**Kick-off: hand-launched observation drone**

We need a small electric fixed-wing observation aircraft with a steerable camera. The customer equips fire services, coastguards and pipeline patrols. Its crews work from a pickup, far from a workshop, and replace damaged sections themselves. Plan for 100 aircraft a year.

**Flight**
- One person launches it by hand.
- Take-off mass: 5 kg at most.
- Endurance: 60 minutes at about 15 m/s.
- Pull-ups: 5 g at full mass.
- Video and control link: 10 km, line of sight.

**Camera**
- The customer supplies the camera block: 25 × 36 × 56 mm, with a 24 mm barrel that projects 23 mm. It weighs 85 g and has four M2 threads on a 20 mm circle, in a pad 22 mm square that stands 2.5 mm proud of one side.
- It must turn 150° to each side, and tilt from 15° above level to straight down, at 100°/s.

**Coming down**
- There is no runway, only grass and stony ground.
- Where there is no room to glide in, it must come down steeply at 8 m/s or less, starting from any speed up to 20 m/s. This must also work after the main supply has failed.
- The camera must not take the first contact.

**Handling**
- Span: 2.2 m at most. Every section must fit a case 0.9 m long inside.
- Crews assemble it with no more than two hand tools.
- They change the battery without taking the wing off.
- The propeller must not be able to start while people handle the aircraft.

**Environment**
- Air from −10 to +40 °C, strong sun and light rain.

**Our shop**
We build light assemblies in small batches. We cannot lay up composite shells, and hard moulds are out of reach at this volume.

Please bring a layout, the load cases, and an honest list of what misses or still needs a test.

The designer's answer:

**What sets the loads**

The wing area is 0.52 m². My mass estimate is 5.36 kg, or 52.6 N, so cruise at 15 m/s needs a lift coefficient of 52.6 / (138 Pa × 0.52) = 0.73. With a maximum of 1.2, the aircraft stalls at about 11.7 m/s. No one throws that fast, so thrust must supply the rest: 25 N / 5.36 kg = 4.7 m/s².

A 5 g pull-up puts 263 N on the wing. The steep descent is the harder case for everything inside the pod, as shown below.

**Keeping the propeller away from camera and thrower**

A tractor propeller would sit in the camera's view and strike the ground first. Two wing motors would double the drives and put heavy leads into a wing that comes off. I choose one pusher behind the trailing edge, above a tail boom. The 305 mm propeller clears the boom's ferrule by 24 mm.

Two tail panels at 90° to each other need two servos and stand clear of stones. The camera ball hangs at the nose, with its lowest point 71 mm above the belly line. On flat ground the aircraft must tip about 12° nose-down before the ball touches.

**A two-metre wing in a 0.9 m case**

A two-piece wing would have halves of 1 m, too long for the case. Three pieces work: a 640 mm centre and two outer panels, each 800 mm long with its projecting spar.

The outer 14 mm carbon tubes plug 120 mm into a 16 mm centre tube. At 5 g an outer panel lifts 84 N at 0.32 m from the joint, which gives 27 N m, or 224 MPa in the smaller tube. At the middle, 61 N m over 161 mm³ gives 380 MPa if the skins carry nothing and the wing's own weight gives no relief. This needs a proof load.

Laid-up shells are ruled out, so the skins are formed ASA sheet, which stands up to sun. The sheet is thin and would buckle, so foam webs 36 mm apart tie the centre skins together. I estimate that they hold to 6 g, still to be tested.

ASA shrinks far more than carbon. The centre spar is therefore bonded to one rib only and has 1.5 mm of room at each end. At −10 °C the longer side closes by 373 mm × 95 × 10⁻⁶ × 30 K = 1.1 mm.

**Coming down in a clearing**

A deep stall needs no extra parts, but its sink rate depends on wind and trim, and it fails with the control supply. A parachute is more certain. A 1.7 m canopy has 2.27 m², so at a drag coefficient of 0.8 the aircraft sinks at 6.9 m/s.

Opening at 20 m/s gives 245 Pa × 2.27 m² × 1.5 for drag and shock, about 830 N, or 16 g on the contents. The webbing goes round a 10 mm square aluminium bar that rests in two plywood bay sides. It pulls down and aft, across the bar's corners, so the bar sees 1.41 × 415 N × 33.5 mm / 167 mm³ = 117 MPa, under half the 240 MPa at which 6061-T6 yields. The riser also bends over a printed bar at the bay's rear edge, whose strength I still have to work out.

The wing covers the pod's top, so the bay lies in the belly. The aircraft then comes down on its back. This keeps the camera ball on the upper side, and the pliant antennas touch first. The bar lies slightly behind the centre of gravity, so the aircraft hangs a little nose-low. After the antennas bend, the propeller or the turret's hood takes the knock.

An elastic band presses the pack on the lid with 20 N. If the latch held all of that, friction would ask 20 × 0.3 × 0.017 = 0.10 N m of a servo rated at 0.14. It opens in 0.25 s. A 2.5 F store on the autopilot loses only 1.2 A × 0.25 s / 2.5 F = 0.12 V in that time. It lasts about a second and doesn't feed the radio, so after a failure the autopilot must release the canopy by itself.

**Energy and balance**

Cruise takes an estimated 170 W. A 6S2P lithium-ion pack holds 21.6 V × 10 Ah = 216 Wh, so four fifths of it gives 61 minutes. At the 0.65 N m peak the motor draws 0.65 / 0.02 = 33 A, against 50 A for the controller and 45 A for the pack.

The pack weighs 0.9 kg and sits as far forward as the turret allows. Even so, I estimate the centre of gravity at 32% of the mean chord and the neutral point at about 37.5%. That margin is slim, so the tail must stay light, and the real balance must be measured before the first throw. The tail's sleeve is mostly a ribbed 1.5 mm shell, solid round the spars.

**Pointing the camera without backlash**

Geared servos would be smaller, but their play would show in a zoomed picture. Pan and tilt therefore use the same direct drive: a frameless motor on a hollow shaft in two 15 × 21 × 4 bearings, with a ring magnet for the angle. A gyro beside the camera closes the rate loops.

The panned mass is about 0.49 kg at a 40 mm radius. Reaching 120°/s in 0.1 s takes 0.016 N m against 0.06 rated, which leaves the rest for seals and leads. A brass idler housing balances the tilt drive across the pan axis. Travel is ±170° in pan, and from 20° up to 90° down in tilt, with stops that protect the leads.

**Control surfaces**

At 20 m/s and 20° an aileron needs about 245 Pa × 0.00126 m³ × 0.25 = 0.08 N m at its hinge. The 17 mm servo arm works on a lever of about 23 mm, so the servo gives 0.06 N m of its rated 0.2. The tail surfaces are smaller and use the same servo.

**Shapes that suit a hundred a year**

- **Pod and skins** are formed in hollow tools, which keep the outside true, then trimmed on a router. The pod's flat sides get 3° of draft, and inside corners suit the cutter.
- **Cross frames and ribs** are laser-cut 3 mm plywood. Tenons locate most of the pod's frames, and the foam webs space most of the wing's ribs.
- **Odd-shaped fittings** are printed: mostly ASA in the pod and wing, and tough resin for most of the turret, the tail sleeve and the horns.
- **Turret shafts and housings** are turned, with each drive housing's bearing and stator seats bored in one chucking.
- **Ailerons and the tail's moving surfaces** are sawn spruce strip.

Motor, servos, radio, bearings, carbon tubes and parachute are bought.

**Leads that survive daily assembly**

Outer panels, tail panels and boom carry connectors that mate as they are pushed home. The centre wing has a latching plug and a hose coupling, with enough slack to lift it 150 mm. Leads into the ball run through the hollow pan shaft. A push-pull switch in the left wall cuts propeller, control surfaces and turret, and a knock can only switch them off.

**Build and field service**

Shelf, frames, bay and boom socket form a chassis, bonded between the pod halves. Wing panels are closed over their ribs and leads, and the turret is built as a unit.

In the field, two M5 screws and a thumb screw hold the wing, and M3 screws lock the wing joints and tail panels. A clevis pin holds the boom. The forward cover has one screw and lies on the wing while the battery lifts out.

**Check against the brief**

- **Mass, 5 kg:** missed. The estimate is 5.36 kg, 7% over. Formed sheet, plywood and printed fittings are heavier than laminate. To lose 0.36 kg, the outer wing panels must change from formed sheet to wire-cut foam cores under a thin film. The saving and their stiffness in twist have to be worked out, and they will dent more easily.
- **Hand launch:** to be tested, and the extra mass makes it harder.
- **60 minutes at 15 m/s:** 61 on paper with a fifth of the charge kept back. Cruise power is to be tested. At −10 °C the pack gives less, so the hour then eats into the reserve.
- **5 g:** to be tested by proof load.
- **10 km link:** to be tested. The radio uses two antennas, one on each side.
- **Camera block:** met. It screws to the drum's cradle by its own four threads.
- **Camera travel:** met, ±170° and +20° to −90°. The pod hides the level view aft, and the hood's rim may enter a wide picture at full up-tilt.
- **100°/s:** 120°/s by calculation, to be tested.
- **Descent, 8 m/s:** 6.9 m/s calculated. After a failure of the main supply the need is not met yet: the autopilot must still be made to release the canopy by itself. Release at 20 m/s, release without main supply, and the turret bearings under the opening shock are to be tested.
- **Camera not first to touch:** met on flat ground up to 12° nose-down; stones are a risk, so on stony ground it must come down by parachute, ball uppermost. Under the canopy the antennas touch first, but the hood above the camera may be hit next, so this is to be tested, on stones too.
- **Span and case:** met, 2.0 m and 800 mm.
- **Two tools:** met, with 2 and 3 mm hexagon keys, as long as the propeller stays on the pod. Changing it takes a 10 mm spanner as well, and changing the turret a 2.5 mm key.
- **Battery change with the wing on:** met. The pack sits 51 mm ahead of the wing, under the forward cover.
- **No accidental start:** met while the switch is pushed in. For the launch itself it must be pulled out, and the motor is then live. There the need is not met yet: as drawn, the autopilot only waits for a new command. It must lock the throttle until it has sensed the throw and the propeller has passed the hand, and lock it again after landing. A stumble, or a throw in which the hand keeps hold, must not free the throttle; that is to be tested first, with the propeller off. The delay costs height, so its length has to be settled in the launch tests.
- **−10 to +40 °C:** the spar's room is sufficient, 1.5 mm for 1.1. The elastic bonds between ASA and wood are only 0.19 mm thick; their shear has to be calculated, and they need thermal cycling.
- **Strong sun:** ASA suits it. Printed resin needs paint, which the tail cover and pitot saddle still lack, and its stiffness when hot is to be tested.
- **Light rain:** to be tested. Lips turn water at the cover and hood, but the pod is vented.

I have yet to work the foam panels, the throttle lock and the automatic parachute release into the model that follows. Nobody should throw the aircraft before the throttle lock has passed its test, and I won't release it to the customer until the panels have brought the mass down.

design.py (build123d, millimetres) builds the pieces and their assembly, and ends with product, the parts list, where each made piece names the folder of its shop programs. Its other words: bodies: what moves as one, the first standing still; joins: how the copies of a body hold; joints: a tree, each at 0 in the pose drawn; after: joints that move first; holds_by: the pair that keeps a setting, or hand, or load; lifted: off the floor for this move; loops: pins that close a linkage; cables: drawn only; order: each copy with the way it comes from, and how far; show: about six seconds of the product at work; comes_out: pulls right out; yearly: how many are made in a year; spec: the ratings, loads, sizes and flows of such a product; turn: leaves its place by turning; drives: what moves each axis; tools: tool points with their payload; balances: it walks, flies, swims or balances. Part 1 of 4:

FILE: design.py
"""Hand-launched electric observation aircraft: pod, three-piece wing, boom, V-tail and camera ball.
X points forward from the wing's leading edge, Y to the left wing, Z up from the belly."""

import math
from bisect import bisect
from collections import namedtuple
from functools import cache
from itertools import accumulate

from build123d import *


SPAN = 2000
BOND, BUTT, PASTE = 0.05, 0.18, 0.19  # glue lines: between exact faces, between the rims of formed skins, and at their inside
SEAM = 0.4  # gap round covers
FAR = 700  # reach of a cut that goes right through
CUT, KEEP = Mode.SUBTRACT, Mode.INTERSECT
PLY = 3
TRIM_R = 3  # corners that the router leaves in the skins
PILOT, RESIN_PILOT = {2.2: 1.7, 2.9: 2.3}, 1.85  # holes for thread-forming screws: in ASA, and for 2.2 in resin
CLEAR = {2: 2.4, 2.2: 2.5, 2.5: 2.9, 3: 3.4, 4: 4.5, 5: 5.5}

# Pod. Rows: x, half width, bottom, widest line, top, fullness below, fullness above.
POD_WALL, COLLAR_WALL = 1.2, 1.25
POD_DRAFT = 3
THICKENING = 0.15  # of the formed wall on the pod's flat sides
SKID_T = 0.5  # wear strip over the keel seam; its upper edge, x and z:
SKID_EDGE = ((-346, 33), (-315, 31), (-270, 27), (-200, 27), (-130, 30), (-45, 37), (55, 48), (112, 60), (160, 82))
STERN_POST = (-325, 98, 146)  # front, bottom and top
NOSE_X, STERN_X, COLLAR_X = 166, -337, -382
BOOM_D, BOOM_BORE, BOOM_Z = 25, 23, 34
NOSE_ROW = (NOSE_X, 58, 81, 143, 208, 2, 2)
POD_ROWS = [
    (STERN_X, 2.2, 22, 110, 220, 3, 6),
    (-300, 20, 10, 110, 226, 3, 6),
    (-250, 37, 3, 110, 232, 3.4, 6),
    (-180, 51, SKID_T, 112, 234, 4.2, 6),
    (-100, 59, 2, 118, 236, 5, 6),
    (-40, 61, 9, 125, 237, 5, 6),
    (10, 61, 18, 130, 235, 4.6, 6),
    (60, 61, 32, 135, 230, 4, 4.5),
    (115, 60, 54, 140, 220, 2.9, 3),
    NOSE_ROW,
]
COLLAR_R = 15.45
COLLAR_ROWS = [
    (COLLAR_X, COLLAR_R, BOOM_Z - COLLAR_R, BOOM_Z, BOOM_Z + COLLAR_R, 2, 2),
    (-366, COLLAR_R, BOOM_Z - COLLAR_R, BOOM_Z, 50, 2, 2),
    (-352, 15.5, 17, BOOM_Z, 56, 2, 1.9),
    (-342, 16, 15, BOOM_Z, 68, 2, 1.7),
    (-332, 16.5, 13, BOOM_Z, 88, 2, 1.6),
    (-310, 17.5, 11, BOOM_Z, 104, 2, 1.6),
    (-285, 18, 11, BOOM_Z, 106, 2, 1.6),
    (-255, 16, 13, BOOM_Z, 106, 2, 1.6),
]
HATCH_Z, HATCH_SLOPE = 219, 10  # rear corner of the cover's seam, and its fall toward the nose
SILL_ENDS, SILL_LAP, SILL_LIP = (4, 158), 6, 3.5  # along the seam, below it and above it
HATCH_SCREW_X, RECEIVER_SCREWS = 151, ((41, -18), (41, 18), (72, 0))
RECEIVER_X, RECEIVER_Z, RECEIVER_SIZE = 54, 213, (25, 25, 8)
DECK_Z, DECK_T, SHELF_Z, SHELF_HALF = 203, 4, 84, 40  # top of the wing deck, underside of the shelf
BATTERY_FRAME_X, FRONT_FRAME_X, MAIN_FRAME_X, BAY_FRAME_X, REAR_FRAME_X = 143.5, 47.5, -55, -200, -259  # aft faces
MORTISE = 0.2  # play round the tenons of plywood pieces
BEARER_XS, BEARER_W, BEARER_Z = (-133, -251), 10, 79
BEARER_TAP, BEARER_DRILL = 9, 12  # depths in the front bearer's ends
SOCKET_D, BOOM_FRONT, BOOM_REAR = 28, -272, -852
BOOM_KEY, BUNG_L = (4, 8, 8), 12  # the key's width, length and distance from the axis
FERRULE_D, FERRULE_L, BOOM_SCREW_X = 27, 22, -650
BOOM_PIN_X, BOOM_PIN_D, BOOM_PIN_L, BOOM_PIN_GRIP = -360, 4, 35, 32.8  # ISO 2341 B; grip: from the head to the cross hole
ANTENNA_X, ANTENNA_Z, ANTENNA_OUT, ANTENNA_HIGH = 12, 194, 38, 172
SWITCH_X, SWITCH_Z, BUSH_D = -33, 191, 6.35  # 1/4 inch bush of the SMA jacks and of the arming switch
DOUBLER_D, DOUBLER_T = 26, 3.4  # behind each antenna jack
Sink = namedtuple("Sink", "x z wide fins")
RADIO_SINK, MOTOR_SINK = Sink(-14, 138, 56, 14), Sink(-198, 142, 72, 8)
FIN_T, FIN_GAP, FIN_HIGH, SINK_RIM, SINK_T, SINK_SUNK = 1.5, 4.25, 10, 7, 2.5, 4.5
SHIM_T = 3
BATTERY_X, BATTERY_SIZE, STRAP_XS, STRAP_W = 97, (92, 68, 89), (72, 122), 20  # well forward, to balance the aircraft under a third of the mean chord
XT60_SIZE, XT60_IN, XT60_Z = (20, 16, 8), 7, 130  # the pack's last 18 mm hold its board, fuse and socket
RAIL_Y, RAIL_HIGH, RAIL_TENON, SHELF_TENON = 38, 16, 8, 40
TRUNK_Y, TRUNK_Z = -40, 120  # where the turret's trunk passes the battery
BOARD_SIZE, BOARD_HOLES, BOARD_T, STANDOFF = (66, 54), (56, 44), 1.6, 8
BOARD_R, BOARD_HOLE, ENCODER_HOLE, ENCODER_BORE = 3, 3.2, 2.2, 8
POWER_SIZE, POWER_HOLES, POWER_X, PILOT_X, SHELF_WINDOW = (78, 74), (56, 64), -96, -177, (40, 34)
PLUG_SIZE, MATE_SIZE, MATE_LONG, MATE_NOSE = (18, 10, 6), (12, 6), 9, 5  # latching plugs, and those that mate as a field joint closes
MATE_SEAT = tuple(side + 2 * BOND for side in MATE_SIZE)

# Sockets on the boards, by what they lead to
POWER_SOCKETS = {"battery": (33, 9), "motor controller": (-10.5, 30), "autopilot": (-27, 17), "arming switch": (4.5, 1.5),
                 "radio": (-19, -32), "tail servos": (-7.2, -32), "wing servos": (7.2, -32), "turret": (19, -32)}
PILOT_SOCKETS = {"power": (28, 6.5), "latch servo": (28, -10), "radio": (6, 22), "motor controller": (-14, 22),
                 "satellite receiver": (15, -22), "turret": (3, -22), "pitot tube": (-16.5, 8.5)}
TURRET_SOCKETS = {"aircraft": (0, -25), "camera": (-3, 25), "video": (6, 25), "pan motor": (-25, 5), "tilt motor": (25, 5),
                  "pan encoder": (-14, 25), "tilt encoder": (15, 25), "gyro": (-25, 15)}
ENCODER_SOCKET, GYRO_SOCKET, XT60_PITCH = (0, -9), (0, -7), 7.2

# Parachute bay in the belly
BAY_FRONT, BAY_REAR, BAY_Z, BAY_R, BAY_HALF = -58, -208, 21, 6.5, 36
BAY_FOOT, BAY_TENON, BAY_TENON_ZS = 19, 12, (44, 70)  # of the bay's sides
SEAT_T, SEAT_LAP, SEAT_LEDGE = 1.8, 8, 4  # the lid's seat laps pod and lid
LID_X, LID_Z, LID_OPEN, LID_AWAY, LID_GAP, BAR_R, HOOK_HALF = -204, 4.5, 80, 60, 0.6, 3.5, 14
LATCH_Z, LATCH_TURN, CATCH_X, CATCH_HALF = 28, 90, -70, 9
CANOPY_X, CANOPY_Z, CANOPY_SIZE, CANOPY_R, WEBBING, BRIDLE_W = -136, 9, (118, 70), 16, 1, 16
CANOPY_TOP = 2 * BEARER_Z - SHELF_Z - 2 * WEBBING
EJECTOR_X, EJECTOR_Z, EJECTOR_W = -120, 25, 12

# Turret
BALL_R, BALL_X, BALL_Z, BALL_WALL, PAN_POSE = 56, 253, 127, 2, 5
PAN_TURN, TILT_UP, TILT_DOWN = 170, 20, 90
PAN_STOP_R, PAN_STOP_ANGLE, TILT_STOP_R, TILT_STOP_LEAD = 24, 110, 39, 8  # stops that spare the leads, 1.5 degrees past each range
BAND_HALF, FLAT_Y, WINDOW_X, WINDOW_D = 29, 53, 51, 42
HOOD_WALL, SKIRT_Z, RING_X, CAP_X, CAP_Z, CROWN_Z = 2, 161, 182, 211, 199, 228
HOOD_ROWS = [
    NOSE_ROW,
    (185, 57, 88, 143, 207, 2, 2),
    (205, 56, 96, 143, 213, 2, 2),
    (230, 55, 100, 143, 223, 2, 1.95),
    (BALL_X, 54, 100, 143, CROWN_Z, 2, 1.95),
    (271, 51, 103, 143, 223, 2, 1.95),
    (285, 43, 110, 143, 210, 2, 1.95),
    (295, 34, 117, 143, 189, 2, 2),
    (303, 23, 126, 143, 166, 2, 2),
    (308, 9, 136, 143, 151, 2, 2),
]
HOOD_SCREW_X, HOOD_SCREW_Z, HOOD_PAD, SPIGOT_X, CROWN_R = 173, 143, 0.6, 178, 9
TURRET_BOARD, TURRET_HOLES, TURRET_BOARD_X, LEAD_SLOT_Z = (60, 60), (50, 50), 172.5, 194
WEB_Y, WEB_T, WEB_SCREW_R = 17.5, 2.5, 41  # outer faces of the drum's two webs
BRIDGE_Z, BRIDGE_T, BRIDGE_W, BRIDGE_R, POST_SCREWS = 60, 2.5, 26, 39, (11, 67)
CHEEK_Y, BRIDGE_TONGUE, LEAD_WAY = BAND_HALF + 0.6, 17, 5
GYRO_SIZE, GYRO_PITCH, GYRO_Z, GYRO_POST = (26, 21), 19, 34, 4

# Direct drive of pan and tilt, along Z from its output face. Profiles: radius, z.
BEARING, IDLER_BEARING, BEARING_ZS = (15, 21, 4), (12, 18, 4), (4, 19)  # 6702 and 6701
STATOR_D, STATOR_BORE, STACK_Z, STACK = 38, 24.8, 10.5, 6
RIM_Z, LID_SEAT, LID_TOP, SHAFT_END, ENCODER_Z, ENCODER_T = 15, 19, 24, 25.5, 27, 1
RIM_R, RIM_SCREW_R, HUB_R, HUB_SCREW_R, FLANGE_SCREW_R = 26, 23.5, 19, 13.5, 10
SPACER, SPIDER_T, ENCODER_SIZE, ENCODER_TAB, RING_GROOVE = 3, 2, (33, 14), (10, 13), (7.2, 23, 23.8)
LEAD_D, LEAD_BORE, BUSH_BORE = 6, 5.2, 7  # a JST SH plug is 4.9 across with three contacts and 6.6 with five: each lead goes in finished
SPIDER_Z = ENCODER_Z + ENCODER_T + SPACER
SEAT_R, STATOR_R, JOURNAL_R = BEARING[1] / 2 + 0.015, STATOR_D / 2 + 0.02, BEARING[0] / 2 - 0.015  # all sit in retaining compound
IDLER_SEAT_R, STUB_R = IDLER_BEARING[1] / 2 + 0.015, IDLER_BEARING[0] / 2 - 0.015
HOUSING_OUT = [(12.2, 3), (12.5, 3.3), (12.5, 6.5), (20, 6.5), (20.5, 7), (20.5, RIM_Z), (RIM_R, RIM_Z), (RIM_R, LID_SEAT)]
HOUSING_IN = [(9.8, 3), (9.8, 4), (SEAT_R, 4), (SEAT_R, 7.7), (SEAT_R + 0.3, 8), (18, 8), (18, STACK_Z), (STATOR_R, STACK_Z), (STATOR_R, 18.7), (STATOR_R + 0.3, LID_SEAT)]
END_CAP_OUT = [(18.7, 17.5), (19, 17.8), (19, LID_SEAT), (RIM_R, LID_SEAT), (RIM_R, 21.5), (HUB_R, 21.5), (HUB_R, LID_TOP)]
END_CAP_IN = [(18, 17.5), (18, LID_SEAT), (SEAT_R + 0.3, LID_SEAT), (SEAT_R, 19.3), (SEAT_R, 23), (9.8, 23), (9.8, LID_TOP)]
SHAFT_OUT = [(6.2, -1.5), (6.5, -1.2), (6.5, 0), (13, 0), (13, 2.5), (8.3, 2.5), (8.3, 4), (JOURNAL_R, 4), (JOURNAL_R, 25.2), (JOURNAL_R - 0.3, SHAFT_END)]
SHAFT_IN = [(5, -1.5), (5, 23), (6.03, 23), (6.03, SHAFT_END)]
STUB_OUT = [(6.2, -1.5), (6.5, -1.2), (6.5, 0), (13, 0), (13, 2.5), (6.7, 2.5), (6.7, LID_SEAT), (STUB_R, LID_SEAT), (STUB_R, 23.2), (5.7, 23.5)]
STUB_IN = [(ENCODER_BORE / 2, -1.5), (ENCODER_BORE / 2, 23.5)]
IDLER_OUT = [(RIM_R, 17), (RIM_R, 21.5), (HUB_R - 0.5, 21.5), (HUB_R - 0.5, LID_TOP)]  # of brass, it balances the tilt drive about the pan axis
IDLER_IN = [(9.3, 17), (IDLER_SEAT_R, 17.3), (IDLER_SEAT_R, 23.3), (8.3, 23.3), (8.3, LID_TOP)]

# Wing and tail. Sections: per cent of the chord aft of the nose, and off the chord; straight from the last point to the trailing edge.
Panel = namedtuple("Panel", "upper lower root tip sweep length skin ribs spar flap flap_ends hinges horn webs")
WING_UPPER = ((0, 0), (0.4, 0.9), (1.5, 1.9), (5, 3.8), (10, 5.4), (20, 7.2), (30, 7.8), (40, 7.8), (50, 7.3), (60, 6.3), (70, 4.8))
WING_LOWER = ((0, 0), (0.4, -0.8), (1.5, -1.4), (5, -2.2), (10, -2.5), (20, -2.55), (30, -2.3))
TAIL_UPPER = ((0, 0), (0.4, 1), (1.5, 1.8), (5, 3.1), (10, 4.1), (20, 5.1), (34, 5.5), (50, 4.8))
TAIL_LOWER = tuple((x, -z) for x, z in TAIL_UPPER)
WEDGE = math.atan(TAIL_UPPER[-1][1] / TAIL_UPPER[-1][0])  # half the trailing edge's angle, in wing and tail alike
WING_Z, INCIDENCE, CENTRE_HALF, ROOT_CHORD = 232, 3, 320, 292
WING_SKIN, TAIL_SKIN = 1.15, 0.9
THINNING = 0.08  # of the outer panels' upper skins, over the rear spar
TAPE_T, TAPE_REACH = 0.18, 6  # tape over the leading edges' seams
SPAR_X, SPAR_Z, JOINER, TAIL_JOINER = -130, 5.5, 120, 38
SPAR_FLOAT = 1.5  # each spar is bonded to one rib and slides in the others, as the skins grow and shrink with heat
Web = namedtuple("Web", "x0 y0 x1 y1")  # webs of rigid foam tie the skins together; 36 apart, they keep the upper skin from buckling up to 6 g
FOAM_T, WEB_LAP, WEB_BREAK = 4, 6, 41  # the web that meets the plug holder ends so far from the middle
WEB_CRUSH = 0.2  # the foam gives so much as the skins close
CENTRE_WEB_XS, OUTER_RIBS = (-42, -78, -114, -150, -186), (0, 150, 280, 415, 549, 677)
CENTRE = Panel(WING_UPPER, WING_LOWER, root=ROOT_CHORD, tip=ROOT_CHORD, sweep=0, length=2 * CENTRE_HALF, skin=WING_SKIN,
               ribs=(0, 132, 264, 373, 505, 637), spar=(SPAR_X, SPAR_Z, 16), flap=0, flap_ends=(0, 0), hinges=(), horn=0,
               webs=tuple(Web(x, 0, x, CENTRE_HALF - WEB_BREAK if k == 3 else 2 * CENTRE_HALF) for k, x in enumerate(CENTRE_WEB_XS)))
OUTER = Panel(WING_UPPER, WING_LOWER, root=ROOT_CHORD, tip=200, sweep=110, length=SPAN / 2 - CENTRE_HALF, skin=WING_SKIN,
              ribs=OUTER_RIBS, spar=(SPAR_X, SPAR_Z, 14), flap=48, flap_ends=(2, 547), hinges=(35, 172, 345, 515), horn=222,
              webs=tuple(Web(x0, 0, x1, OUTER_RIBS[last] + PLY) for x0, x1, last in ((-56, -96, 3), (-112, -112, 2), (-154, -186, 3))))
TAIL = Panel(TAIL_UPPER, TAIL_LOWER, root=168, tip=110, sweep=64, length=324, skin=TAIL_SKIN,
             ribs=(0, 112, 218, 321), spar=(-80, 0, 10), flap=30, flap_ends=(10, 323), hinges=(35, 165, 295), horn=85, webs=())
TAIL_X, TAIL_Z, TAIL_ANGLE, STUB = -783, 26, 45, 46  # root leading edge; where the two chord planes meet; their slope; how far out the panels begin
JOINT_PIN, TAIL_PIN, STRAP_SCREW = (-212, 5, 4), (-24, 0, 3), (68, 11)  # x, z, diameter; ahead of the trailing edge and beside the joint
BOLT_X, BOLT_Y, SEAT_Z, BOLT_Z, THUMB_X, TAB_T = -24, 44.5, 220, 246, -302, 4
HARDPOINT_OUT = [(8, -2), (8, 0), (5, 0), (5, SEAT_Z - DECK_Z + DECK_T - 0.5), (4.5, SEAT_Z - DECK_Z + DECK_T)]
HARDPOINT_IN = [(2.5, HARDPOINT_OUT[0][1]), (2.5, HARDPOINT_OUT[-1][1])]  # M5
BOLT_BOSS_R, BOLT_BUSH_R, BOLT_BUSH_FOOT, BOLT_GRIP = 5, 4, 2, BOLT_Z - SEAT_Z
BOLT_BORE_R, BOLT_LEAD_IN, BOLT_TAPER = BOLT_BUSH_R + 2 * BOND, 0.3, 1.2  # the lead-in of bush and block, across and along
BOLT_BUSH_OUT = [(BOLT_BOSS_R, 0), (BOLT_BOSS_R, BOLT_BUSH_FOOT), (BOLT_BUSH_R, BOLT_BUSH_FOOT), (BOLT_BUSH_R, BOLT_GRIP - BOLT_TAPER), (BOLT_BUSH_R - BOLT_LEAD_IN, BOLT_GRIP)]
BOLT_BUSH_IN = [(CLEAR[5] / 2, 0), (CLEAR[5] / 2, BOLT_GRIP)]
HOLDER_X, HOLDER_SCREWS, HOLDER_Z, HOLDER_FOOT = -155, (20, 70), 12.5, -3
PITOT_Y, PITOT_OUT, SADDLE_W = 262, 26, 28
HOSE_X, WING_LEAD_X, TAIL_LEAD_X, HOSE_Z = -98, -168, -104, 5  # where hose and servo leads run through the ribs
SLEEVE_ROWS = [
    (-724, 14.5, 19.5, BOOM_Z, 48.5, 2, 2),
    (-755, 14.5, 19.5, BOOM_Z, 49, 2, 2),
    (-790, 17, 19.5, 38, 52, 2, 2.3),
    (-840, 19, 19.5, 40, 54, 2, 2.5),
    (-895, 17, 20, 38, 50, 2, 2.5),
    (-954, 10, 24, 36, 45, 2, 2.5),
]
STUB_FLARE = ((-36, 22), (-24, 9), (-12, 3), (0, 0))  # along the span, and how far the nose stands forward there
SLEEVE_WALL, SPAR_BLOCK = 1.5, 16  # a ribbed shell, solid only round the spars, keeps the tail light
CORE_FRONT, CORE_RIB, CORE_REAR, CORE_LESS = 8, -48, -110.5, 10  # from the tail's nose; a stub's core has so much less chord
TAIL_COVER_X, TAIL_COVER_Z, TAIL_COVER_SCREW = -922, 48, 19
TAIL_SCREW_DEEP, TAIL_WAY_Z = 28, 41  # the spar is cross-drilled where it carries a fifth of its root moment

# Control linkage, measured from the hinge along the underside of its panel
HINGE_GAP, REAR_SPAR, FLAP_BEVEL, HINGE_D, KNUCKLE_HOLE = 0.8, 6, 2, 2, 4
HINGE_BLOCK = (8, 14)
AILERON_THROW, TAIL_THROW = 20, 25
SERVO_X, SERVO_SIZE, SERVO_SHAFT, SERVO_Z, SERVO_LUG, LUG_T = 27, (23.5, 24, 8), 6, 3.6, 14.75, 0.8
SERVO_Y, ARM_Y, ARM, FRAME_SIZE, BAY_SIZE, COVER_SCREWS, COVER_T = -5, 10.5, 17, (39, 52, 7), (36, 38), (30, 45), 0.8
HORN_X, HORN_BASE, HORN_T, HORN_PLATE_T, HORN_EYE, HORN_SCREWS = -10, 14, 1.5, 3, (-3, -17), ((-8.5, 4.3), (-11.5, -4.3))

# Motor
MOTOR_X, MOTOR_Z, MOTOR_D, MOTOR_PCD, PLATE_T = -322, 224, 38, 25, 3
NOTCH_Z, PLATE_SCREW_ZS, PHASE_X = 176, (183, 196), -326.4
PROP_D, PROP_PITCH, PROP_SEAT, PROP_HUB, PROP_POSE = 305, 203, 60, 10, 31
PROP_STUD, DOME_DEEP = 21, 10  # the adapter's stud runs two pitches past the nylon ring of the DIN 986 nut, into its dome
BLADE = ((6, 12, 7), (20, 14, 5), (40, 22, 3.6), (65, 27, 3), (95, 25, 2.3), (125, 18, 1.6), (145, 10, 1.1), (PROP_D / 2, 4, 0.8))  # radius, chord, thickness

# Cables: diameter and colours of the cores. JST XA takes 0.8 to 1.9, GH 0.8 to 1, SH 0.4 to 0.8
SUPPLY_PAIR, SIGNAL_PAIR, SERIAL_LEAD = (1.3, "red", "black"), (1, "white", "black"), (1, "black", "yellow", "green")
SERVO_LEAD, TWIN_SERVO_LEAD = (1, "red", "black", "white"), (1.3, "red", "black", "white", "yellow")
TRUNK, COAX, HOSE = (1, "red", "black", "yellow", "green", "white", "blue"), (1.8, "brown"), (4, "clear")
TURRET_TRUNK, PILOT_SUPPLY, HEAVY_D = (*TRUNK, "red", "black"), (0.8, *TRUNK[1:], *TRUNK[1:]), 4  # heavy: 12 AWG silicone
PHASE_LEAD, ENCODER_LEAD, CAMERA_LEAD, VIDEO_PAIR = (0.65, *TRUNK[1:4]), (0.55, *TRUNK[1:5]), (0.55, *TRUNK[1:6]), (0.45, *TRUNK[5:])

# Screws by their use. Those in metal threads get medium threadlocker, or a nylon patch where they are undone in the field
SCREWS = {
    "Wing bolt": "ISO7380 M5x35", "Strap screw": "ISO7380 M3x6", "Holder screw": "TAPPING 2.9x8", "Tail spar screw": "ISO7380 M3x12",
    "Boom screw": "TAPPING 2.2x6.5", "Gyro screw": "TAPPING 2.2x6.5",
    "Tail cover screw": "TAPPING 2.2x6.5", "Servo screw": "ISO4762 M2x4", "Servo cover screw": "TAPPING 2.2x6.5",
    "Aileron horn screw": "ISO7045 M2x14", "Tail horn screw": "ISO7045 M2x10", "Clevis pin": "ISO4762 M1.6x5", "Front bearer screw": "ISO7380 M3x8",
    "Cover screw": "ISO7380 M3x6", "Receiver screw": "TAPPING 2.2x6.5", "Rear bearer screw": "TAPPING 2.9x9.5", "Board screw": "ISO7380 M3x5",
    "Shelf screw": "ISO7380 M3x6", "Heat sink screw": "ISO7380 M2.5x8", "Unit screw": "ISO4762 M2.5x5", "Motor screw": "ISO7380 M3x8",
    "Motor plate screw": "ISO7380 M4x10", "Hood screw": "ISO4762 M3x8", "Turret board screw": "TAPPING 2.9x8", "Cap screw": "ISO7045 M2x6",
    "End cap screw": "ISO4762 M2x6", "Pan mount screw": "ISO4762 M2x12", "Pan encoder screw": "ISO7045 M2x12", "Tilt encoder screw": "ISO7045 M2x8", "Pan stop screw": "ISO4762 M2x3",
    "Flange screw": "ISO7045 M2x5", "Yoke screw": "ISO4762 M2x6", "Cheek screw": "ISO4762 M2x12", "Camera screw": "ISO4762 M2x8", "Cradle screw": "TAPPING 2.2x9.5",
}


# ---------------------------------------------------------------- Lofted forms


def even(rows, count):
    """Rows at even steps, with one more near each end, on curves that pass through the given ones without overshoot."""
    steps = [math.hypot(b[0] - a[0], max(abs(v - u) for u, v in zip(a[1:5], b[1:5]))) for a, b in zip(rows, rows[1:])]
    rates = [[(v - u) / h for u, v in zip(a, b)] for a, b, h in zip(rows, rows[1:], steps)]
    slopes = [rates[0], *([2 * p * q / (p + q) if p * q > 0 else 0 for p, q in zip(a, b)] for a, b in zip(rates, rates[1:])), rates[-1]]
    out = []
    for i in (0, 0.35, *range(1, count - 1), count - 1.35, count - 1):
        s, k = i * sum(steps) / (count - 1), 0
        while k < len(steps) - 1 and s > steps[k]:
            s, k = s - steps[k], k + 1
        t, h = s / steps[k], steps[k]
        out.append([(1 + 2 * t) * (1 - t) ** 2 * a + t * (1 - t) ** 2 * h * p + t * t * (3 - 2 * t) * b + t * t * (t - 1) * h * q
                    for a, b, p, q in zip(rows[k], rows[k + 1], slopes[k], slopes[k + 1])])
    return out


def half_outline(row, count=12):
    """Points on the left half of a row's section, from the keel to the crown."""
    x, half, bottom, mid, top, below, above = row
    quarters = []
    for high, power in ((bottom - mid, below), (top - mid, above)):
        fine = [(abs(math.cos(t)) ** (2 / power), math.sin(t) ** (2 / power)) for t in (k * math.pi / 400 for k in range(200))] + [(0, 1)]
        run = [0, *accumulate(math.dist(a, b) for a, b in zip(fine, fine[1:]))]
        points, lean = [], math.copysign(half * math.tan(math.radians(POD_DRAFT)) * min(max(power - 2, 0), 1), high)
        for s in (run[-1] * k / count for k in range(count + 1)):
            i = min(bisect(run, s), len(run) - 1) - 1
            u, v = (a + (b - a) * (s - run[i]) / (run[i + 1] - run[i]) for a, b in zip(fine[i], fine[i + 1]))
            points.append(Vector(x, half * u, mid + (high - lean * u) * v))
        quarters.append(points)
    return quarters[0][:0:-1] + quarters[1]


def lofted(rows, wall=0.0, whole=False, count=24):
    """A smooth solid along X through the rows, or the room that lies a wall inside it: its left half, or the whole."""
    rows = even(rows, count)
    grid = [half_outline(row) for row in rows]
    wires = []
    for i, line in enumerate(grid):
        points, last = [], len(line) - 1
        for k, p in enumerate(line):
            way = Vector(0, 1, 0) if k == 0 else Vector(0, -1, 0) if k == last else (line[k + 1] - line[k - 1]).normalized()
            inward = Vector(0, -way.Z, way.Y)
            run = grid[min(i + 1, len(grid) - 1)][k] - grid[max(i - 1, 0)][k]
            q = p + inward * wall * min(math.hypot(1, run.dot(inward) / run.X), 3)
            points.append(Vector(q.X, max(q.Y, p.Y / 4), q.Z))
        below, above = (math.tan(math.radians(POD_DRAFT)) * min(max(power - 2, 0), 1) for power in rows[i][5:])
        ends = [Vector(0, 1, below) * points[1].Y, Vector(0, -1, above) * points[-2].Y]
        left = Edge.make_spline(points, ends, parameters=list(range(last + 1)), scale=False)
        wires.append(Wire([left, left.mirror(Plane.XZ) if whole else Edge.make_line(points[-1], points[0])]))
    return Solid.make_loft(wires)


@cache
def pod_form(wall=0.0, whole=False):
    return lofted(POD_ROWS, wall, whole)


@cache
def hood_form(wall=0.0):
    return lofted(HOOD_ROWS, wall, True)


def nose_of(panel, y):
    return -panel.sweep * y / panel.length


def chord_of(panel, y):
    return panel.root + (panel.tip - panel.root) * y / panel.length


def foil_side(panel, y, side, off, more=0.0):
    """The upper (1) or lower (-1) line of the section at y, from nose to trailing edge, lying off the ribs' outline, and more so where it is straight."""
    table = panel.upper if side > 0 else panel.lower
    unit = [Vector(-x / 100, 0, z / 100) for x, z in table]
    knots = [math.sqrt(x / 100) for x, _ in table]
    aft = (Vector(-1, 0, 0) - unit[-1]).normalized()
    ends = [Vector(0, 0, unit[1].Z / knots[1]), aft * 2 * knots[-1]]
    ways = [ends[0], *((b - a).normalized() + (c - b).normalized() for a, b, c in zip(unit, unit[1:], unit[2:])), aft]
    normals = [Vector(w.Z, 0, -w.X).normalized() * side for w in ways]
    chord, nose = chord_of(panel, y), Vector(nose_of(panel, y), y, 0)
    points = [nose + p * chord + n * off for p, n in zip(unit, normals)]
    points[-1] += normals[-1] * more
    ends = [Vector(0, 0, points[1].Z / knots[1]), ends[1] * chord]
    return [Edge.make_spline(points, ends, parameters=knots, scale=False), Edge.make_line(points[-1], nose - Vector(chord, 0, 0) + normals[-1] * (off + more))]


def foil_half(panel, y, side):
    """One skin's section."""
    thinner = THINNING if panel is OUTER and side > 0 else 0
    inner, outer = foil_side(panel, y, side, PASTE, thinner), foil_side(panel, y, side, panel.skin)
    heel = inner[1] @ 1 - Vector(panel.skin - PASTE - thinner, 0, 0)
    return [*outer, Edge.make_line(outer[1] @ 1, heel), Edge.make_line(heel, inner[1] @ 1), *inner[::-1], Edge.make_line(inner[0] @ 0, outer[0] @ 0)]


def foil(panel, y, off=0.0):
    """The whole section."""
    upper, lower = foil_side(panel, y, 1, off), foil_side(panel, y, -1, off)
    return Wire([*upper, *([Edge.make_line(upper[1] @ 1, lower[1] @ 1)] if off else []), *lower[::-1]])


def skin_form(panel, side):
    root, tip = (foil_half(panel, y, side) for y in (BUTT / 2, panel.length - BUTT / 2))
    sides = [Face(Wire.make_polygon([a @ 0, a @ 1, b @ 1, b @ 0])) if a.geom_type == GeomType.LINE else Face.make_surface_from_curves(a, b) for a, b in zip(root, tip)]
    return Solid(Shell([Face(Wire(root)), *sides, Face(Wire(tip))])).split(Plane((0, 0, side * BUTT / 2), z_dir=(0, 0, side)))


def foil_form(panel, y0, y1, off=0.0):
    return Solid.make_loft([foil(panel, y, off) for y in (y0, y1)], ruled=True)


def foil_heights(panel, y, x):
    """Bottom and top of the room between the skins at x."""
    share, found = (nose_of(panel, y) - x) / chord_of(panel, y) * 100, []
    for table in ((*panel.lower, (100, 0)), (*panel.upper, (100, 0))):
        k = bisect([p[0] for p in table], share)
        (x0, z0), (x1, z1) = table[k - 1], table[k]
        found.append((z0 + (z1 - z0) * (share - x0) / (x1 - x0)) * chord_of(panel, y) / 100)
    return found


def skin_height(panel, y, x, side):
    """The inside of the upper (1) or lower (-1) skin at x."""
    line = Wire(foil_side(panel, y, side, PASTE))
    return line.intersect(Plane.YZ.offset(x)).vertices()[0].Z


def web_x(web, y):
    return web.x0 + (web.x1 - web.x0) * (y - web.y0) / (web.y1 - web.y0)


def lap_height(panel, web, y):
    """Where a web and the rib whose outer face lies at y meet in their halved joint."""
    return foil_heights(panel, y, web_x(web, y))[1] - WEB_LAP


def lead_spot(panel):
    return (TAIL_LEAD_X, 0) if panel is TAIL else (WING_LEAD_X, SPAR_Z)


def rib_slots(panel, y):
    """Front, rear, bottom and top of the slots between webs, spar and connector."""
    nose = nose_of(panel, y)
    posts = [(nose, 32), (nose - chord_of(panel, y), 50 if panel is TAIL else 92), (panel.spar[0], 15)]
    posts += [(web_x(web, y), FOAM_T / 2 + 3) for web in panel.webs if y <= web.y1] + [(lead_spot(panel)[0], MATE_SIZE[0] / 2 + 4)] * (y == PLY)
    posts.sort(reverse=True)
    for (a, ahead), (b, behind) in zip(posts, posts[1:]):
        if (front := a - ahead) - (rear := b + behind) > 12:
            spans = [foil_heights(panel, y, x) for x in (front, rear)]
            yield front, rear, max(s[0] for s in spans) + 3, min(s[1] for s in spans) - 3


def pod_room(ease=0.0):
    return pod_form(POD_WALL + PASTE + ease, True)


def pod_section(plane, ease=0.0):
    """The pod's inside outline on a plane, in that plane's coordinates."""
    return plane.to_local_coords((pod_room(ease) & Face.make_rect(2 * FAR, 2 * FAR, plane)).faces()[0])


# ---------------------------------------------------------------- Features


def block(x0, x1, y0, y1, z0, z1, mode=Mode.ADD):
    with Locations(((x0 + x1) / 2, (y0 + y1) / 2, (z0 + z1) / 2)):
        Box(abs(x1 - x0), abs(y1 - y0), abs(z1 - z0), mode=mode)


def boss(d, z0, z1, places=((0, 0, 0),), mode=Mode.ADD):
    """A cylinder along Z of each place."""
    with Locations(*places), Locations((0, 0, (z0 + z1) / 2)):
        Cylinder(d / 2, abs(z1 - z0), mode=mode)


def bore(d, z0, z1, places=((0, 0, 0),)):
    boss(d, z0, z1, places, CUT)


def pad(size, radius, z0, z1, place=Location(), mode=Mode.ADD):
    """A rectangle with round corners, extruded along Z of its place."""
    with BuildSketch(Plane(place).offset(z0)) as outline:
        RectangleRounded(size[0], size[1], radius)
    extrude(outline.sketch, z1 - z0, mode=mode)


def turned(outside, inside=()):
    with BuildSketch(Plane.XZ) as half:
        Polygon(*outside, *inside[::-1], align=None)
    revolve(half.sketch, Axis.Z)


def across(points, half, mode=Mode.ADD):
    """A side outline, extruded to both sides."""
    with BuildSketch(Plane.XZ) as side:
        Polygon(*points, align=None)
    extrude(side.sketch, half, both=True, mode=mode)


def mirrored(left):
    with BuildPart() as piece:
        add(left.mirror(Plane.XZ))
    return piece.part


# ---------------------------------------------------------------- Places


def ring_of(radius, count, start=0):
    return [Rot(0, 0, start + 360 * k / count) * Pos(radius, 0, 0) for k in range(count)]


def corners(size):
    return [Pos(sx * size[0] / 2, sy * size[1] / 2) for sx in (-1, 1) for sy in (-1, 1)]


def point(place, x=0, y=0, z=0):
    return (place * Pos(x, y, z)).position


def flip(v):
    return Vector(v.X, -v.Y, v.Z)


def right(place):
    """The same place on the right side."""
    plane = Plane(place)
    return Plane(flip(plane.origin), flip(plane.x_dir), flip(plane.z_dir)).location


def both(place):
    return [place, right(place)]


def on_skin(form, start, way):
    """The place where a line leaves a form: Z points out of it, X forward."""
    spot, normal = max(form.find_intersection_points(Axis(start, way)), key=lambda hit: hit[0].dot(Vector(way)))
    normal *= math.copysign(1, normal.dot(Vector(way)))
    return Plane(spot, Vector(1, 0, 0) - normal * normal.X, normal).location


def head_seat(place, head_d):
    """The place, moved along its Z until a screw's head lies on the pod."""
    way = Plane(place).z_dir
    lifts = [(on_skin(pod_form(), point(place * rim, z=-9), way).position - place.position).dot(way) for rim in ring_of(head_d / 2, 4)]
    return place * Pos(0, 0, max(lifts))


def hinge_place(panel):
    """On the hinge line at the panel's root: Y runs along the hinge, X halves the trailing wedge."""
    along = Vector(panel.root - panel.sweep - panel.tip, panel.length, 0).normalized()
    faces = [Vector(100 - table[-1][0], 0, table[-1][1]) for table in (panel.upper, panel.lower)]
    ahead = sum(((f - along * f.dot(along)).normalized() for f in faces), Vector()).normalized()
    spot = Vector(-panel.root, 0, 0) + ahead * panel.flap
    return Plane(spot - along * (spot.Y / along.Y), ahead, ahead.cross(along)).location


def under_hinge(panel):
    """From the hinge line to the flat underside, at the horn."""
    return Rot(0, math.degrees(WEDGE), 0) * Pos(0, panel.horn, -panel.flap * math.sin(WEDGE) - panel.skin)


def servo_place(panel):
    """The middle of the servo frame, on the inside of the lower skin."""
    return hinge_place(panel) * under_hinge(panel) * Pos(SERVO_X, -ARM_Y, panel.skin)


def web_place(web):
    """A web lies flat on this place: X runs along it, Y up."""
    along = Vector(web.x1 - web.x0, web.y1 - web.y0).normalized()
    return Plane((web.x0, web.y0, 0), along, along.cross(Vector(0, 0, 1))).offset(-FOAM_T / 2).location


def sink_size(sink, rim=0.0):
    return sink.wide + 2 * rim, sink.fins * (FIN_T + FIN_GAP) - FIN_GAP + 2 * rim


@cache
def sink_place(sink):
    """On the outer face of a heat sink's flange."""
    return on_skin(pod_form(), (sink.x, 1, sink.z), (0, 1, 0)) * Pos(0, 0, -SINK_SUNK)


def sink_holes(sink):
    wide, high = sink_size(sink, SINK_RIM / 2 + 0.25)
    return [*corners((wide - 24, high)), Pos(-wide / 2, 0), Pos(wide / 2, 0)]


def unit_holes(sink):
    return [Pos(0, side * sink_size(sink, SINK_RIM / 2)[1] / 2) for side in (-1, 1)]


@cache
def sink_screws(sink):
    return [head_seat(sink_place(sink) * hole, 4.7) for hole in sink_holes(sink)]


UP, DOWN, FORE, BACK, PORT, STARBOARD = (0, 0, 1), (0, 0, -1), (1, 0, 0), (-1, 0, 0), (0, 1, 0), (0, -1, 0)
HERE = [Location()]
OVER, ALONG_X, ALONG_Y, AFT = Rot(180, 0, 0), Plane.YZ.location, Rot(-90, 0, 0), Plane((0, 0, 0), (0, -1, 0), (-1, 0, 0)).location
WING = Pos(0, 0, WING_Z) * Rot(0, -INCIDENCE, 0)
AT_CENTRE = WING * Pos(0, -CENTRE_HALF, 0)
AT_OUTER = WING * Pos(0, CENTRE_HALF, 0)
AT_TAIL = Pos(TAIL_X, 0, TAIL_Z) * Rot(TAIL_ANGLE, 0, 0) * Pos(0, STUB, 0)
AT_STRAP = hinge_place(CENTRE) * under_hinge(CENTRE) * Pos(STRAP_SCREW[0], 0, 0)
JOINT_YS = [side * (CENTRE_HALF + out * STRAP_SCREW[1]) for out in (-1, 1) for side in (1, -1)]
AT_BOLTS = [Pos(BOLT_X, side * BOLT_Y, 0) for side in (1, -1)]
AT_HOLDER_SCREWS = [on_skin(foil_form(CENTRE, -50, 50, WING_SKIN), point(spot, HOLDER_X), (0, 0, 1)) for spot in corners(HOLDER_SCREWS)]
AT_HATCH = Pos(0, 0, HATCH_Z) * Rot(0, HATCH_SLOPE, 0)
AT_HATCH_SCREW = on_skin(pod_form(0, True), (HATCH_SCREW_X, 0.01, 150), (0, 0, 1))
AT_RECEIVER_SCREWS = [on_skin(pod_form(0, True), (x, y + 0.01, 150), (0, 0, 1)) for x, y in RECEIVER_SCREWS]
AT_BEARER_SCREWS = [on_skin(pod_form(), (x, 1, BEARER_Z), (0, 1, 0)) for x in BEARER_XS]
AT_BEARER_END = AT_BEARER_SCREWS[0] * Pos(0, 0, -POD_WALL - PASTE)
AT_JACK = on_skin(pod_form(), (ANTENNA_X, 1, ANTENNA_Z), (0, 1, 0))
AT_SWITCH = on_skin(pod_form(), (SWITCH_X, 1, SWITCH_Z), (0, 1, 0))
AT_BOOM_PIN = Pos(BOOM_PIN_X, 0, BOOM_Z) * ALONG_Y
AT_PIN_HEAD = AT_BOOM_PIN * Pos(0, 0, COLLAR_R + 0.15)
AT_MOTOR = Pos(MOTOR_X, 0, MOTOR_Z) * AFT
AT_PLATE_SCREWS = [Pos(MOTOR_X + PLATE_T, 0, z) * AFT for z in PLATE_SCREW_ZS]
AT_POWER, AT_PILOT = (Pos(x, 0, SHELF_Z + PLY + STANDOFF) for x in (POWER_X, PILOT_X))
AT_LID = Pos(LID_X, 0, LID_Z)
AT_LATCH = Plane((MAIN_FRAME_X + PLY, SERVO_SHAFT, LATCH_Z + ARM_Y), STARBOARD, FORE).location  # its servo comes out through the parachute bay
AT_BATTERY = Pos(BATTERY_X, 0, SHELF_Z + PLY)
AT_XT60 = Pos(BATTERY_X - (BATTERY_SIZE[0] + XT60_SIZE[0]) / 2 + XT60_IN, 0, XT60_Z - XT60_SIZE[2] / 2)
AT_ROD_SCREW = AT_TAIL * Pos(TAIL.spar[0], -TAIL_SCREW_DEEP, -9.2) * OVER
AT_BOOM = Pos(0, 0, BOOM_Z) * AFT  # Z runs aft along the boom, Y up
AT_BUNGS = [AT_BOOM * Pos(0, 0, z) for z in (-BOOM_FRONT, -BOOM_SCREW_X - BUNG_L / 2)]
AT_MATES = [*both(AT_OUTER * Pos(WING_LEAD_X, 0, SPAR_Z) * ALONG_Y), *both(AT_TAIL * Pos(TAIL_LEAD_X, 0, 0) * ALONG_Y), AT_BUNGS[0]]
AT_COUPLING = WING * on_skin(foil_form(CENTRE, -50, 50, PASTE), (HOSE_X, 0, 0), DOWN)
AT_TAIL_COVER = Pos(TAIL_COVER_X, 0, TAIL_COVER_Z)
AT_WING_PLUG, AT_TAIL_PLUG, AT_TURRET_PLUG = WING * Pos(HOLDER_X, 0, HOLDER_FOOT - PLUG_SIZE[2]), AT_TAIL_COVER * Pos(-2.5, 0, 0), Pos(-22, -32, SHELF_Z + PLY)
AT_HOOD_SCREWS = both(on_skin(hood_form(), (HOOD_SCREW_X, 0, HOOD_SCREW_Z), (0, 1, 0)))
AT_TURRET_BOARD = Pos(TURRET_BOARD_X, 0, HOOD_SCREW_Z) * AFT
AT_BALL = Pos(BALL_X, 0, BALL_Z) * Rot(0, 0, PAN_POSE)
AT_PAN = Pos(BALL_X, 0, BALL_Z + BRIDGE_Z) * Rot(0, 0, 45)
AT_PAN_SHAFT = AT_BALL * Pos(0, 0, BRIDGE_Z)
ON_WEB = Pos(0, WEB_Y, 0) * ALONG_Y
AT_TILT, AT_IDLER = AT_BALL * ON_WEB, AT_BALL * Rot(0, 0, 180) * ON_WEB
ON_GYRO_POSTS, GYRO_HOLES = Pos(0, WEB_Y - WEB_T - GYRO_POST, GYRO_Z) * Plane.XZ.location, ring_of(GYRO_PITCH / 2, 2)
AT_GYRO = AT_BALL * ON_GYRO_POSTS
FLANGE_HOLES, HUB_HOLES, ENCODER_HOLES = ring_of(FLANGE_SCREW_R, 4, 45), ring_of(HUB_SCREW_R, 4, 45), ring_of(HUB_SCREW_R, 2)
END_CAP_HOLES, MOUNT_HOLES, LEAD_HOLE = ring_of(RIM_SCREW_R, 3, 15), ring_of(RIM_SCREW_R, 3, 75), Pos(0, 14.7)
CROWN_HOLES, WEB_HOLES, MOTOR_HOLES = ring_of(CROWN_R, 4, 45), ring_of(WEB_SCREW_R, 4, 45), ring_of(MOTOR_PCD / 2, 4, 45)
CROWN_SEAT, PAN_STOP = CROWN_Z - BALL_Z - BRIDGE_Z - 4, ring_of(PAN_STOP_R, 1, PAN_STOP_ANGLE)
HORN_PLATE_HOLES = [Pos((x - HORN_X) / math.cos(2 * WEDGE), y) * Rot(0, math.degrees(2 * WEDGE), 0) for x, y in HORN_SCREWS]

Control = namedtuple("Control", "name panel throw hinge horn plate frame servo cover knuckles arm_eye horn_eye rod")


def control(name, panel, base, throw, side):
    """Where the pieces of one control surface's linkage lie."""
    put = (lambda place: base * place) if side > 0 else (lambda place: right(base * place))
    hinge, frame = hinge_place(panel), servo_place(panel)
    under = hinge * under_hinge(panel)
    plate = hinge * Rot(0, -math.degrees(WEDGE), 0) * Pos(HORN_X, panel.horn, panel.flap * math.sin(WEDGE) + panel.skin)
    plate *= Pos((point(under, HORN_X) - plate.position).dot(Plane(under).x_dir) / math.cos(2 * WEDGE), 0, 0)
    front, rear = point(frame, SERVO_SHAFT, ARM_Y, SERVO_Z - ARM), point(under, HORN_EYE[0], 0, HORN_EYE[1])
    eye = lambda spot, way: put(Plane(spot, way, way.cross(Plane(hinge).y_dir)).location)
    servo = put(frame * Pos(SERVO_SHAFT, 0, SERVO_Z))
    return Control(name, panel, throw, put(hinge), put(under), put(plate), put(frame), servo if side > 0 else servo * OVER,
                   put(frame * Pos(0, 0, -panel.skin - COVER_T)) if side > 0 else put(frame * Pos(0, 0, -panel.skin)) * OVER,
                   [put(hinge * Pos(0, y, 0)) for y in panel.hinges], eye(front, rear - front), eye(rear, front - rear), eye((front + rear) / 2, front - rear))


CONTROLS = [control("left aileron", OUTER, AT_OUTER, AILERON_THROW, 1), control("right aileron", OUTER, AT_OUTER, AILERON_THROW, -1),
            control("left ruddervator", TAIL, AT_TAIL, TAIL_THROW, 1), control("right ruddervator", TAIL, AT_TAIL, TAIL_THROW, -1)]
AT_FRAMES = [*(c.frame for c in CONTROLS), AT_LATCH]
AT_SERVOS = [*(c.servo for c in CONTROLS), AT_LATCH * Pos(SERVO_SHAFT, 0, SERVO_Z)]
AT_ARMS = [servo * Rot(0, turn, 0) for servo, turn in zip(AT_SERVOS, (0, 180, 0, 180, 0))]
AT_LUGS = [frame * Pos(side * SERVO_LUG, SERVO_Y * (-1) ** k, SERVO_Z) * OVER for k, frame in enumerate(AT_FRAMES) for side in (-1, 1)]


def rib_place(y):
    return Pos(0, y + PLY, 0) * Plane.XZ.location


# ---------------------------------------------------------------- Wing and tail panels


def flap_trim(panel):
    """What the router takes from both skins to make room for the control surface."""
    edge = hinge_place(panel) * Pos(HINGE_GAP, 0, 0)
    end = panel.ribs[-2] if panel is OUTER else panel.length + 10
    a, b = point(edge, y=-10), point(edge, y=end)
    aft = -panel.sweep - panel.tip - 10
    with BuildSketch() as trim:
        Polygon((aft, a.Y), (a.X, a.Y), (b.X, end), (aft, end), align=None)
        fillet(trim.vertices(), 1.6)
    return trim.sketch


def servo_trim(panel):
    spot = Plane(servo_place(panel))
    with BuildSketch() as trim, Locations((spot.origin.X, spot.origin.Y)):
        RectangleRounded(*BAY_SIZE, TRIM_R, rotation=math.degrees(math.atan2(spot.x_dir.Y, spot.x_dir.X)))
    return trim.sketch


def centre_trim(side):
    """The pitot tube's notch, the openings round the wing bolts and, below, those for the wing's plug and the pitot hose."""
    with BuildSketch() as trim:
        with Locations(*[tuple(point(AT_CENTRE.inverse() * bolt, z=BOLT_Z if side > 0 else SEAT_Z))[:2] for bolt in AT_BOLTS]):
            Circle(5.4)
        with Locations((2, CENTRE_HALF + PITOT_Y)):
            RectangleRounded(10, 6, 2)
        if side < 0:
            with Locations((HOLDER_X - 5, CENTRE_HALF)):
                RectangleRounded(44, 36, 6)
            with Locations((HOSE_X, CENTRE_HALF)):
                Circle(5.2)
    return trim.sketch


def skin_trims(panel, side):
    if panel is CENTRE:
        return [centre_trim(side)]
    return [flap_trim(panel), *([servo_trim(panel)] if side < 0 else [])]


def skin_holes(panel, side):
    """x, y and diameter of the screw holes in a skin."""
    if panel is CENTRE and side > 0:
        return [(p.position.X, p.position.Y + CENTRE_HALF, CLEAR[3]) for p in AT_HOLDER_SCREWS]
    if panel is CENTRE:
        return [(AT_STRAP.position.X, y, CLEAR[3]) for y in (STRAP_SCREW[1], panel.length - STRAP_SCREW[1])]
    if side > 0:
        return []
    cover = [point(servo_place(panel) * spot, z=-panel.skin / 2) for spot in corners(COVER_SCREWS)]
    return [(p.X, p.Y, CLEAR[2.2]) for p in cover] + ([(AT_STRAP.position.X, STRAP_SCREW[1], CLEAR[3])] if panel is OUTER else [])


def skin(panel, side):
    trims = skin_trims(panel, side)
    with BuildPart() as sheet:
        add(skin_form(panel, side))
        for trim in trims:
            extrude(trim, 40, both=True, mode=CUT)
        for x, y, d in skin_holes(panel, side):
            bore(d, -15, 30, [Pos(x, y) * Rot(0, 0, 90)])
    return sheet.part


def make_centre_upper_skin():
    return skin(CENTRE, 1)


def make_centre_lower_skin():
    return skin(CENTRE, -1)


def make_left_upper_skin():
    return skin(OUTER, 1)


def make_left_lower_skin():
    return skin(OUTER, -1)


def make_right_upper_skin():
    return mirrored(make_left_upper_skin())


def make_right_lower_skin():
    return mirrored(make_left_lower_skin())


def make_left_tail_upper_skin():
    return skin(TAIL, 1)


def make_left_tail_lower_skin():
    return skin(TAIL, -1)


def make_right_tail_upper_skin():
    return mirrored(make_left_tail_upper_skin())


def make_right_tail_lower_skin():
    return mirrored(make_left_tail_lower_skin())

def rib(panel, number):
    """A rib with its holes for spar, locating pin and leads, and its notches for the webs; the tip rib is plain."""
    y = panel.ribs[number] + PLY
    heel = nose_of(panel, y) - chord_of(panel, y)
    spar_x, spar_z, spar_d = panel.spar
    stops_short = panel is TAIL or y < panel.flap_ends[1]
    aft = point(hinge_place(panel), HINGE_GAP + REAR_SPAR, y - PLY, -(panel.flap + REAR_SPAR) * math.tan(WEDGE)).X + BOND if stops_short else heel + 7
    pin = TAIL_PIN if panel is TAIL else JOINT_PIN
    with BuildPart() as plate:
        with BuildSketch():
            add(Plane(rib_place(y - PLY)).to_local_coords(Face(foil(panel, y))))
            with Locations((aft - 100, 0)):
                Rectangle(200, 100, mode=CUT)
            if y < panel.length:
                with Locations((spar_x, spar_z)):
                    Circle(spar_d / 2 + BOND, mode=CUT)
                for front, rear, low, high in rib_slots(panel, y):
                    with Locations(((front + rear) / 2, (low + high) / 2)):
                        RectangleRounded(front - rear, high - low, 0.45 * min(front - rear, high - low), mode=CUT)
                for web in (web for web in panel.webs if y <= web.y1):
                    with Locations((web_x(web, y - PLY / 2), lap_height(panel, web, y) + WEB_LAP)):
                        Rectangle(FOAM_T + 2 * BOND + web_x(web, y - PLY) - web_x(web, y), 2 * WEB_LAP, mode=CUT)
            if number == 0:
                with Locations(lead_spot(panel)):
                    Rectangle(*MATE_SEAT, mode=CUT)
                with Locations(pin[:2]):
                    Circle(pin[2] / 2 + BOND, mode=CUT)
        extrude(amount=PLY, dir=(0, 0, 1))
    return plate.part


def make_centre_rib():
    return rib(CENTRE, 0)


def make_wing_rib(number):
    return rib(OUTER, number)


def make_tail_rib(number):
    return rib(TAIL, number)


def foam_web(panel, number):
    """A comb from skin to skin, whose slots space the ribs."""
    web = panel.webs[number]
    stretch = math.hypot(web.x1 - web.x0, web.y1 - web.y0) / (web.y1 - web.y0)
    stations = [web.y0 + 0.3 + (web.y1 - web.y0 - 0.6) * k / 4 for k in (range(5) if panel is OUTER else (0, 4))]
    edge = lambda side: [(y * stretch, side * min(side * skin_height(panel, y, web_x(web, y) + face * FOAM_T / 2, side) for face in (-1, 1))) for y in stations]
    with BuildPart() as comb:
        with BuildSketch():
            Polygon(*((s, z - WEB_CRUSH) for s, z in edge(-1)), *edge(1)[::-1], align=None)
            for y in (y for y in panel.ribs if y < web.y1):
                with Locations(((y + PLY / 2) * stretch, lap_height(panel, web, y + PLY) - 20)):
                    Rectangle(PLY + MORTISE + FOAM_T * (web.x0 - web.x1) / (web.y1 - web.y0), 40, mode=CUT)
            if panel is CENTRE and web.x0 > HOSE_X:
                with Locations((CENTRE_HALF + PITOT_Y, HOSE_Z)):
                    Circle(HOSE[0] / 2 + 1, mode=CUT)
        extrude(amount=FOAM_T)
    return comb.part


def make_centre_web(number):
    return foam_web(CENTRE, number)


def make_wing_web(number):
    return foam_web(OUTER, number)


def make_spar_collar():
    """Doubles an end rib of the centre panel, where the spar's end slides."""
    return make_ring(CENTRE.spar[2] + 2 * BOND, 21, PLY)


def edge_tape(panel):
    """Laps the seam of the two skins along the leading edge."""
    with BuildPart() as tape:
        add(foil_form(panel, BUTT, panel.length - BUTT, panel.skin + TAPE_T))
        with BuildSketch():
            Polygon((-TAPE_REACH, 0), (10, 0), (10, panel.length), (-panel.sweep - TAPE_REACH, panel.length), align=None)
        extrude(amount=20, both=True, mode=KEEP)
        add(foil_form(panel, 0, panel.length, panel.skin), mode=CUT)
        if panel is CENTRE:
            bore(6, -5, 5, [Pos(0, CENTRE_HALF + PITOT_Y, 0) * ALONG_X])
    return tape.part


def make_centre_edge_tape():
    return edge_tape(CENTRE)


def make_left_edge_tape():
    return edge_tape(OUTER)


def make_right_edge_tape():
    return mirrored(make_left_edge_tape())


def make_tail_edge_tape():
    return edge_tape(TAIL)


def rear_spar_section(panel, aft=HINGE_GAP, wide=REAR_SPAR):
    half = lambda x: (panel.flap + x) * math.tan(WEDGE) + (THINNING if panel is OUTER else 0)
    front = aft + wide
    return [(aft, -half(aft)), (front, -half(front)), (front, half(front)), (aft, half(aft))]


def hinge_block(panel):
    """Section, ends and hole of the block that backs the rear spar at each hinge."""
    start, (deep, long) = HINGE_GAP + REAR_SPAR, HINGE_BLOCK
    section = [(x, z - math.copysign(MORTISE, z)) for x, z in rear_spar_section(panel, start, deep)]
    return section, (-long / 2, long / 2), [(Pos(start, 0, 0) * Rot(0, -90, 0), HINGE_D + BOND, deep + 2)]


def rear_spar_ends(panel):
    return 0.5, panel.flap_ends[1] + 0.5


def flap_section(panel):
    half = (panel.flap - FLAP_BEVEL) * math.tan(WEDGE) + panel.skin / math.cos(WEDGE)
    upper = [(-SEAM, 1), (-FLAP_BEVEL, half), (-panel.flap, panel.skin / math.cos(WEDGE))]
    return upper + [(x, -z) for x, z in upper[::-1]]


def strip_holes(panel, way, side=1):
    """Place, diameter and depth of the holes in a rear spar (way 1) or a control surface (way -1). They run along -Z of the place."""
    start = HINGE_GAP if way > 0 else SEAM
    mouths = [Pos(way * start, side * y, 0) * Rot(0, -90 * way, 0) for y in panel.hinges]
    holes = [(m, d, depth) for m in mouths for d, depth in ((KNUCKLE_HOLE, 2.4 - start), (HINGE_D + BOND, 13))]
    under = under_hinge(panel) if side > 0 else right(under_hinge(panel))
    return holes + ([(under * Pos(*spot) * OVER, CLEAR[2.2], 13) for spot in HORN_SCREWS] if way < 0 else [])


def strip(outline, ends, holes):
    with BuildPart() as wood:
        with BuildSketch(Plane.XZ.offset(-min(ends))):
            Polygon(*outline, align=None)
        extrude(amount=abs(ends[1] - ends[0]), dir=(0, 1, 0))
        for place, d, depth in holes:
            bore(d, -depth, 1, [place])
            with Locations(place * Pos(0, 0, -depth - 0.14 * d)):
                Cone(0.034 * d, d / 2, 0.28 * d, mode=CUT)  # the drill's point
    return wood.part


def make_wing_rear_spar():
    return strip(rear_spar_section(OUTER), rear_spar_ends(OUTER), strip_holes(OUTER, 1))


def make_tail_rear_spar():
    return strip(rear_spar_section(TAIL), rear_spar_ends(TAIL), strip_holes(TAIL, 1))


def make_wing_hinge_block():
    return strip(*hinge_block(OUTER))


def make_tail_hinge_block():
    return strip(*hinge_block(TAIL))


def flap(panel, side):
    return strip(flap_section(panel), [side * y for y in panel.flap_ends], strip_holes(panel, -1, side))


def make_left_aileron():
    return flap(OUTER, 1)


def make_right_aileron():
    return flap(OUTER, -1)


def make_left_ruddervator():
    return flap(TAIL, 1)


def make_right_ruddervator():
    return flap(TAIL, -1)


def spar(panel, y0, y1, cross_hole=None):
    """Roll-wrapped carbon tube with a 1 mm wall, ground 0.06 under size to plug into the next."""
    x, z, d = panel.spar
    with BuildPart() as tube:
        boss(d - 0.06, y0, y1, [Pos(x, 0, z) * ALONG_Y])
        bore(d - 2, y0, y1, [Pos(x, 0, z) * ALONG_Y])
        if cross_hole:
            bore(3.2, -8, 0, [cross_hole])
    return tube.part


def make_centre_spar():
    return spar(CENTRE, SPAR_FLOAT, CENTRE.length - SPAR_FLOAT)


def make_outer_spar():
    return spar(OUTER, -JOINER, OUTER.ribs[-2] + 6)


def make_tail_spar():
    return spar(TAIL, -TAIL_JOINER, TAIL.ribs[-2] + 6, AT_TAIL.inverse() * AT_ROD_SCREW)


def make_joint_block():
    """Takes the locating pin and the strap's screw behind an end rib."""
    half = STRAP_SCREW[1] - PLY
    with BuildPart() as lump:
        add(foil_form(CENTRE, -half, half))
        block(-231, -206, -half, half, -20, 30, KEEP)
        bore(JOINT_PIN[2] + 0.2, -half, half, [Pos(JOINT_PIN[0], 0, JOINT_PIN[1]) * ALONG_Y])
        bore(4, 0, 8.5, [AT_STRAP])
    return lump.part


def make_joint_strap():
    with BuildPart() as strap:
        with BuildSketch():
            SlotCenterToCenter(2 * STRAP_SCREW[1], 12, rotation=90)
        extrude(amount=1)
        bore(CLEAR[3], 0, 1, ring_of(STRAP_SCREW[1], 2, 90))
    return strap.part


def make_bolt_block():
    """Fills the wing's nose round a wing bolt's bush, between the bush's foot and the bolt's head."""
    upright = WING.inverse() * Pos(BOLT_X, 0, 0)
    half = CENTRE.ribs[3] - CENTRE_HALF - BOLT_Y
    with BuildPart() as lump:
        add(foil_form(CENTRE, -half, half))
        block(BOLT_X - 13, BOLT_X + 12, -half, half, -20, 30, KEEP)
        boss(2 * BOLT_BOSS_R, SEAT_Z + BOLT_BUSH_FOOT, BOLT_Z, [upright])
        bore(2 * BOLT_BORE_R, SEAT_Z, BOLT_Z, [upright])
        with Locations(upright * Pos(0, 0, SEAT_Z + BOLT_BUSH_FOOT + BOLT_TAPER / 2)):
            Cone(BOLT_BORE_R + BOLT_LEAD_IN, BOLT_BORE_R, BOLT_TAPER, mode=CUT)
    return lump.part
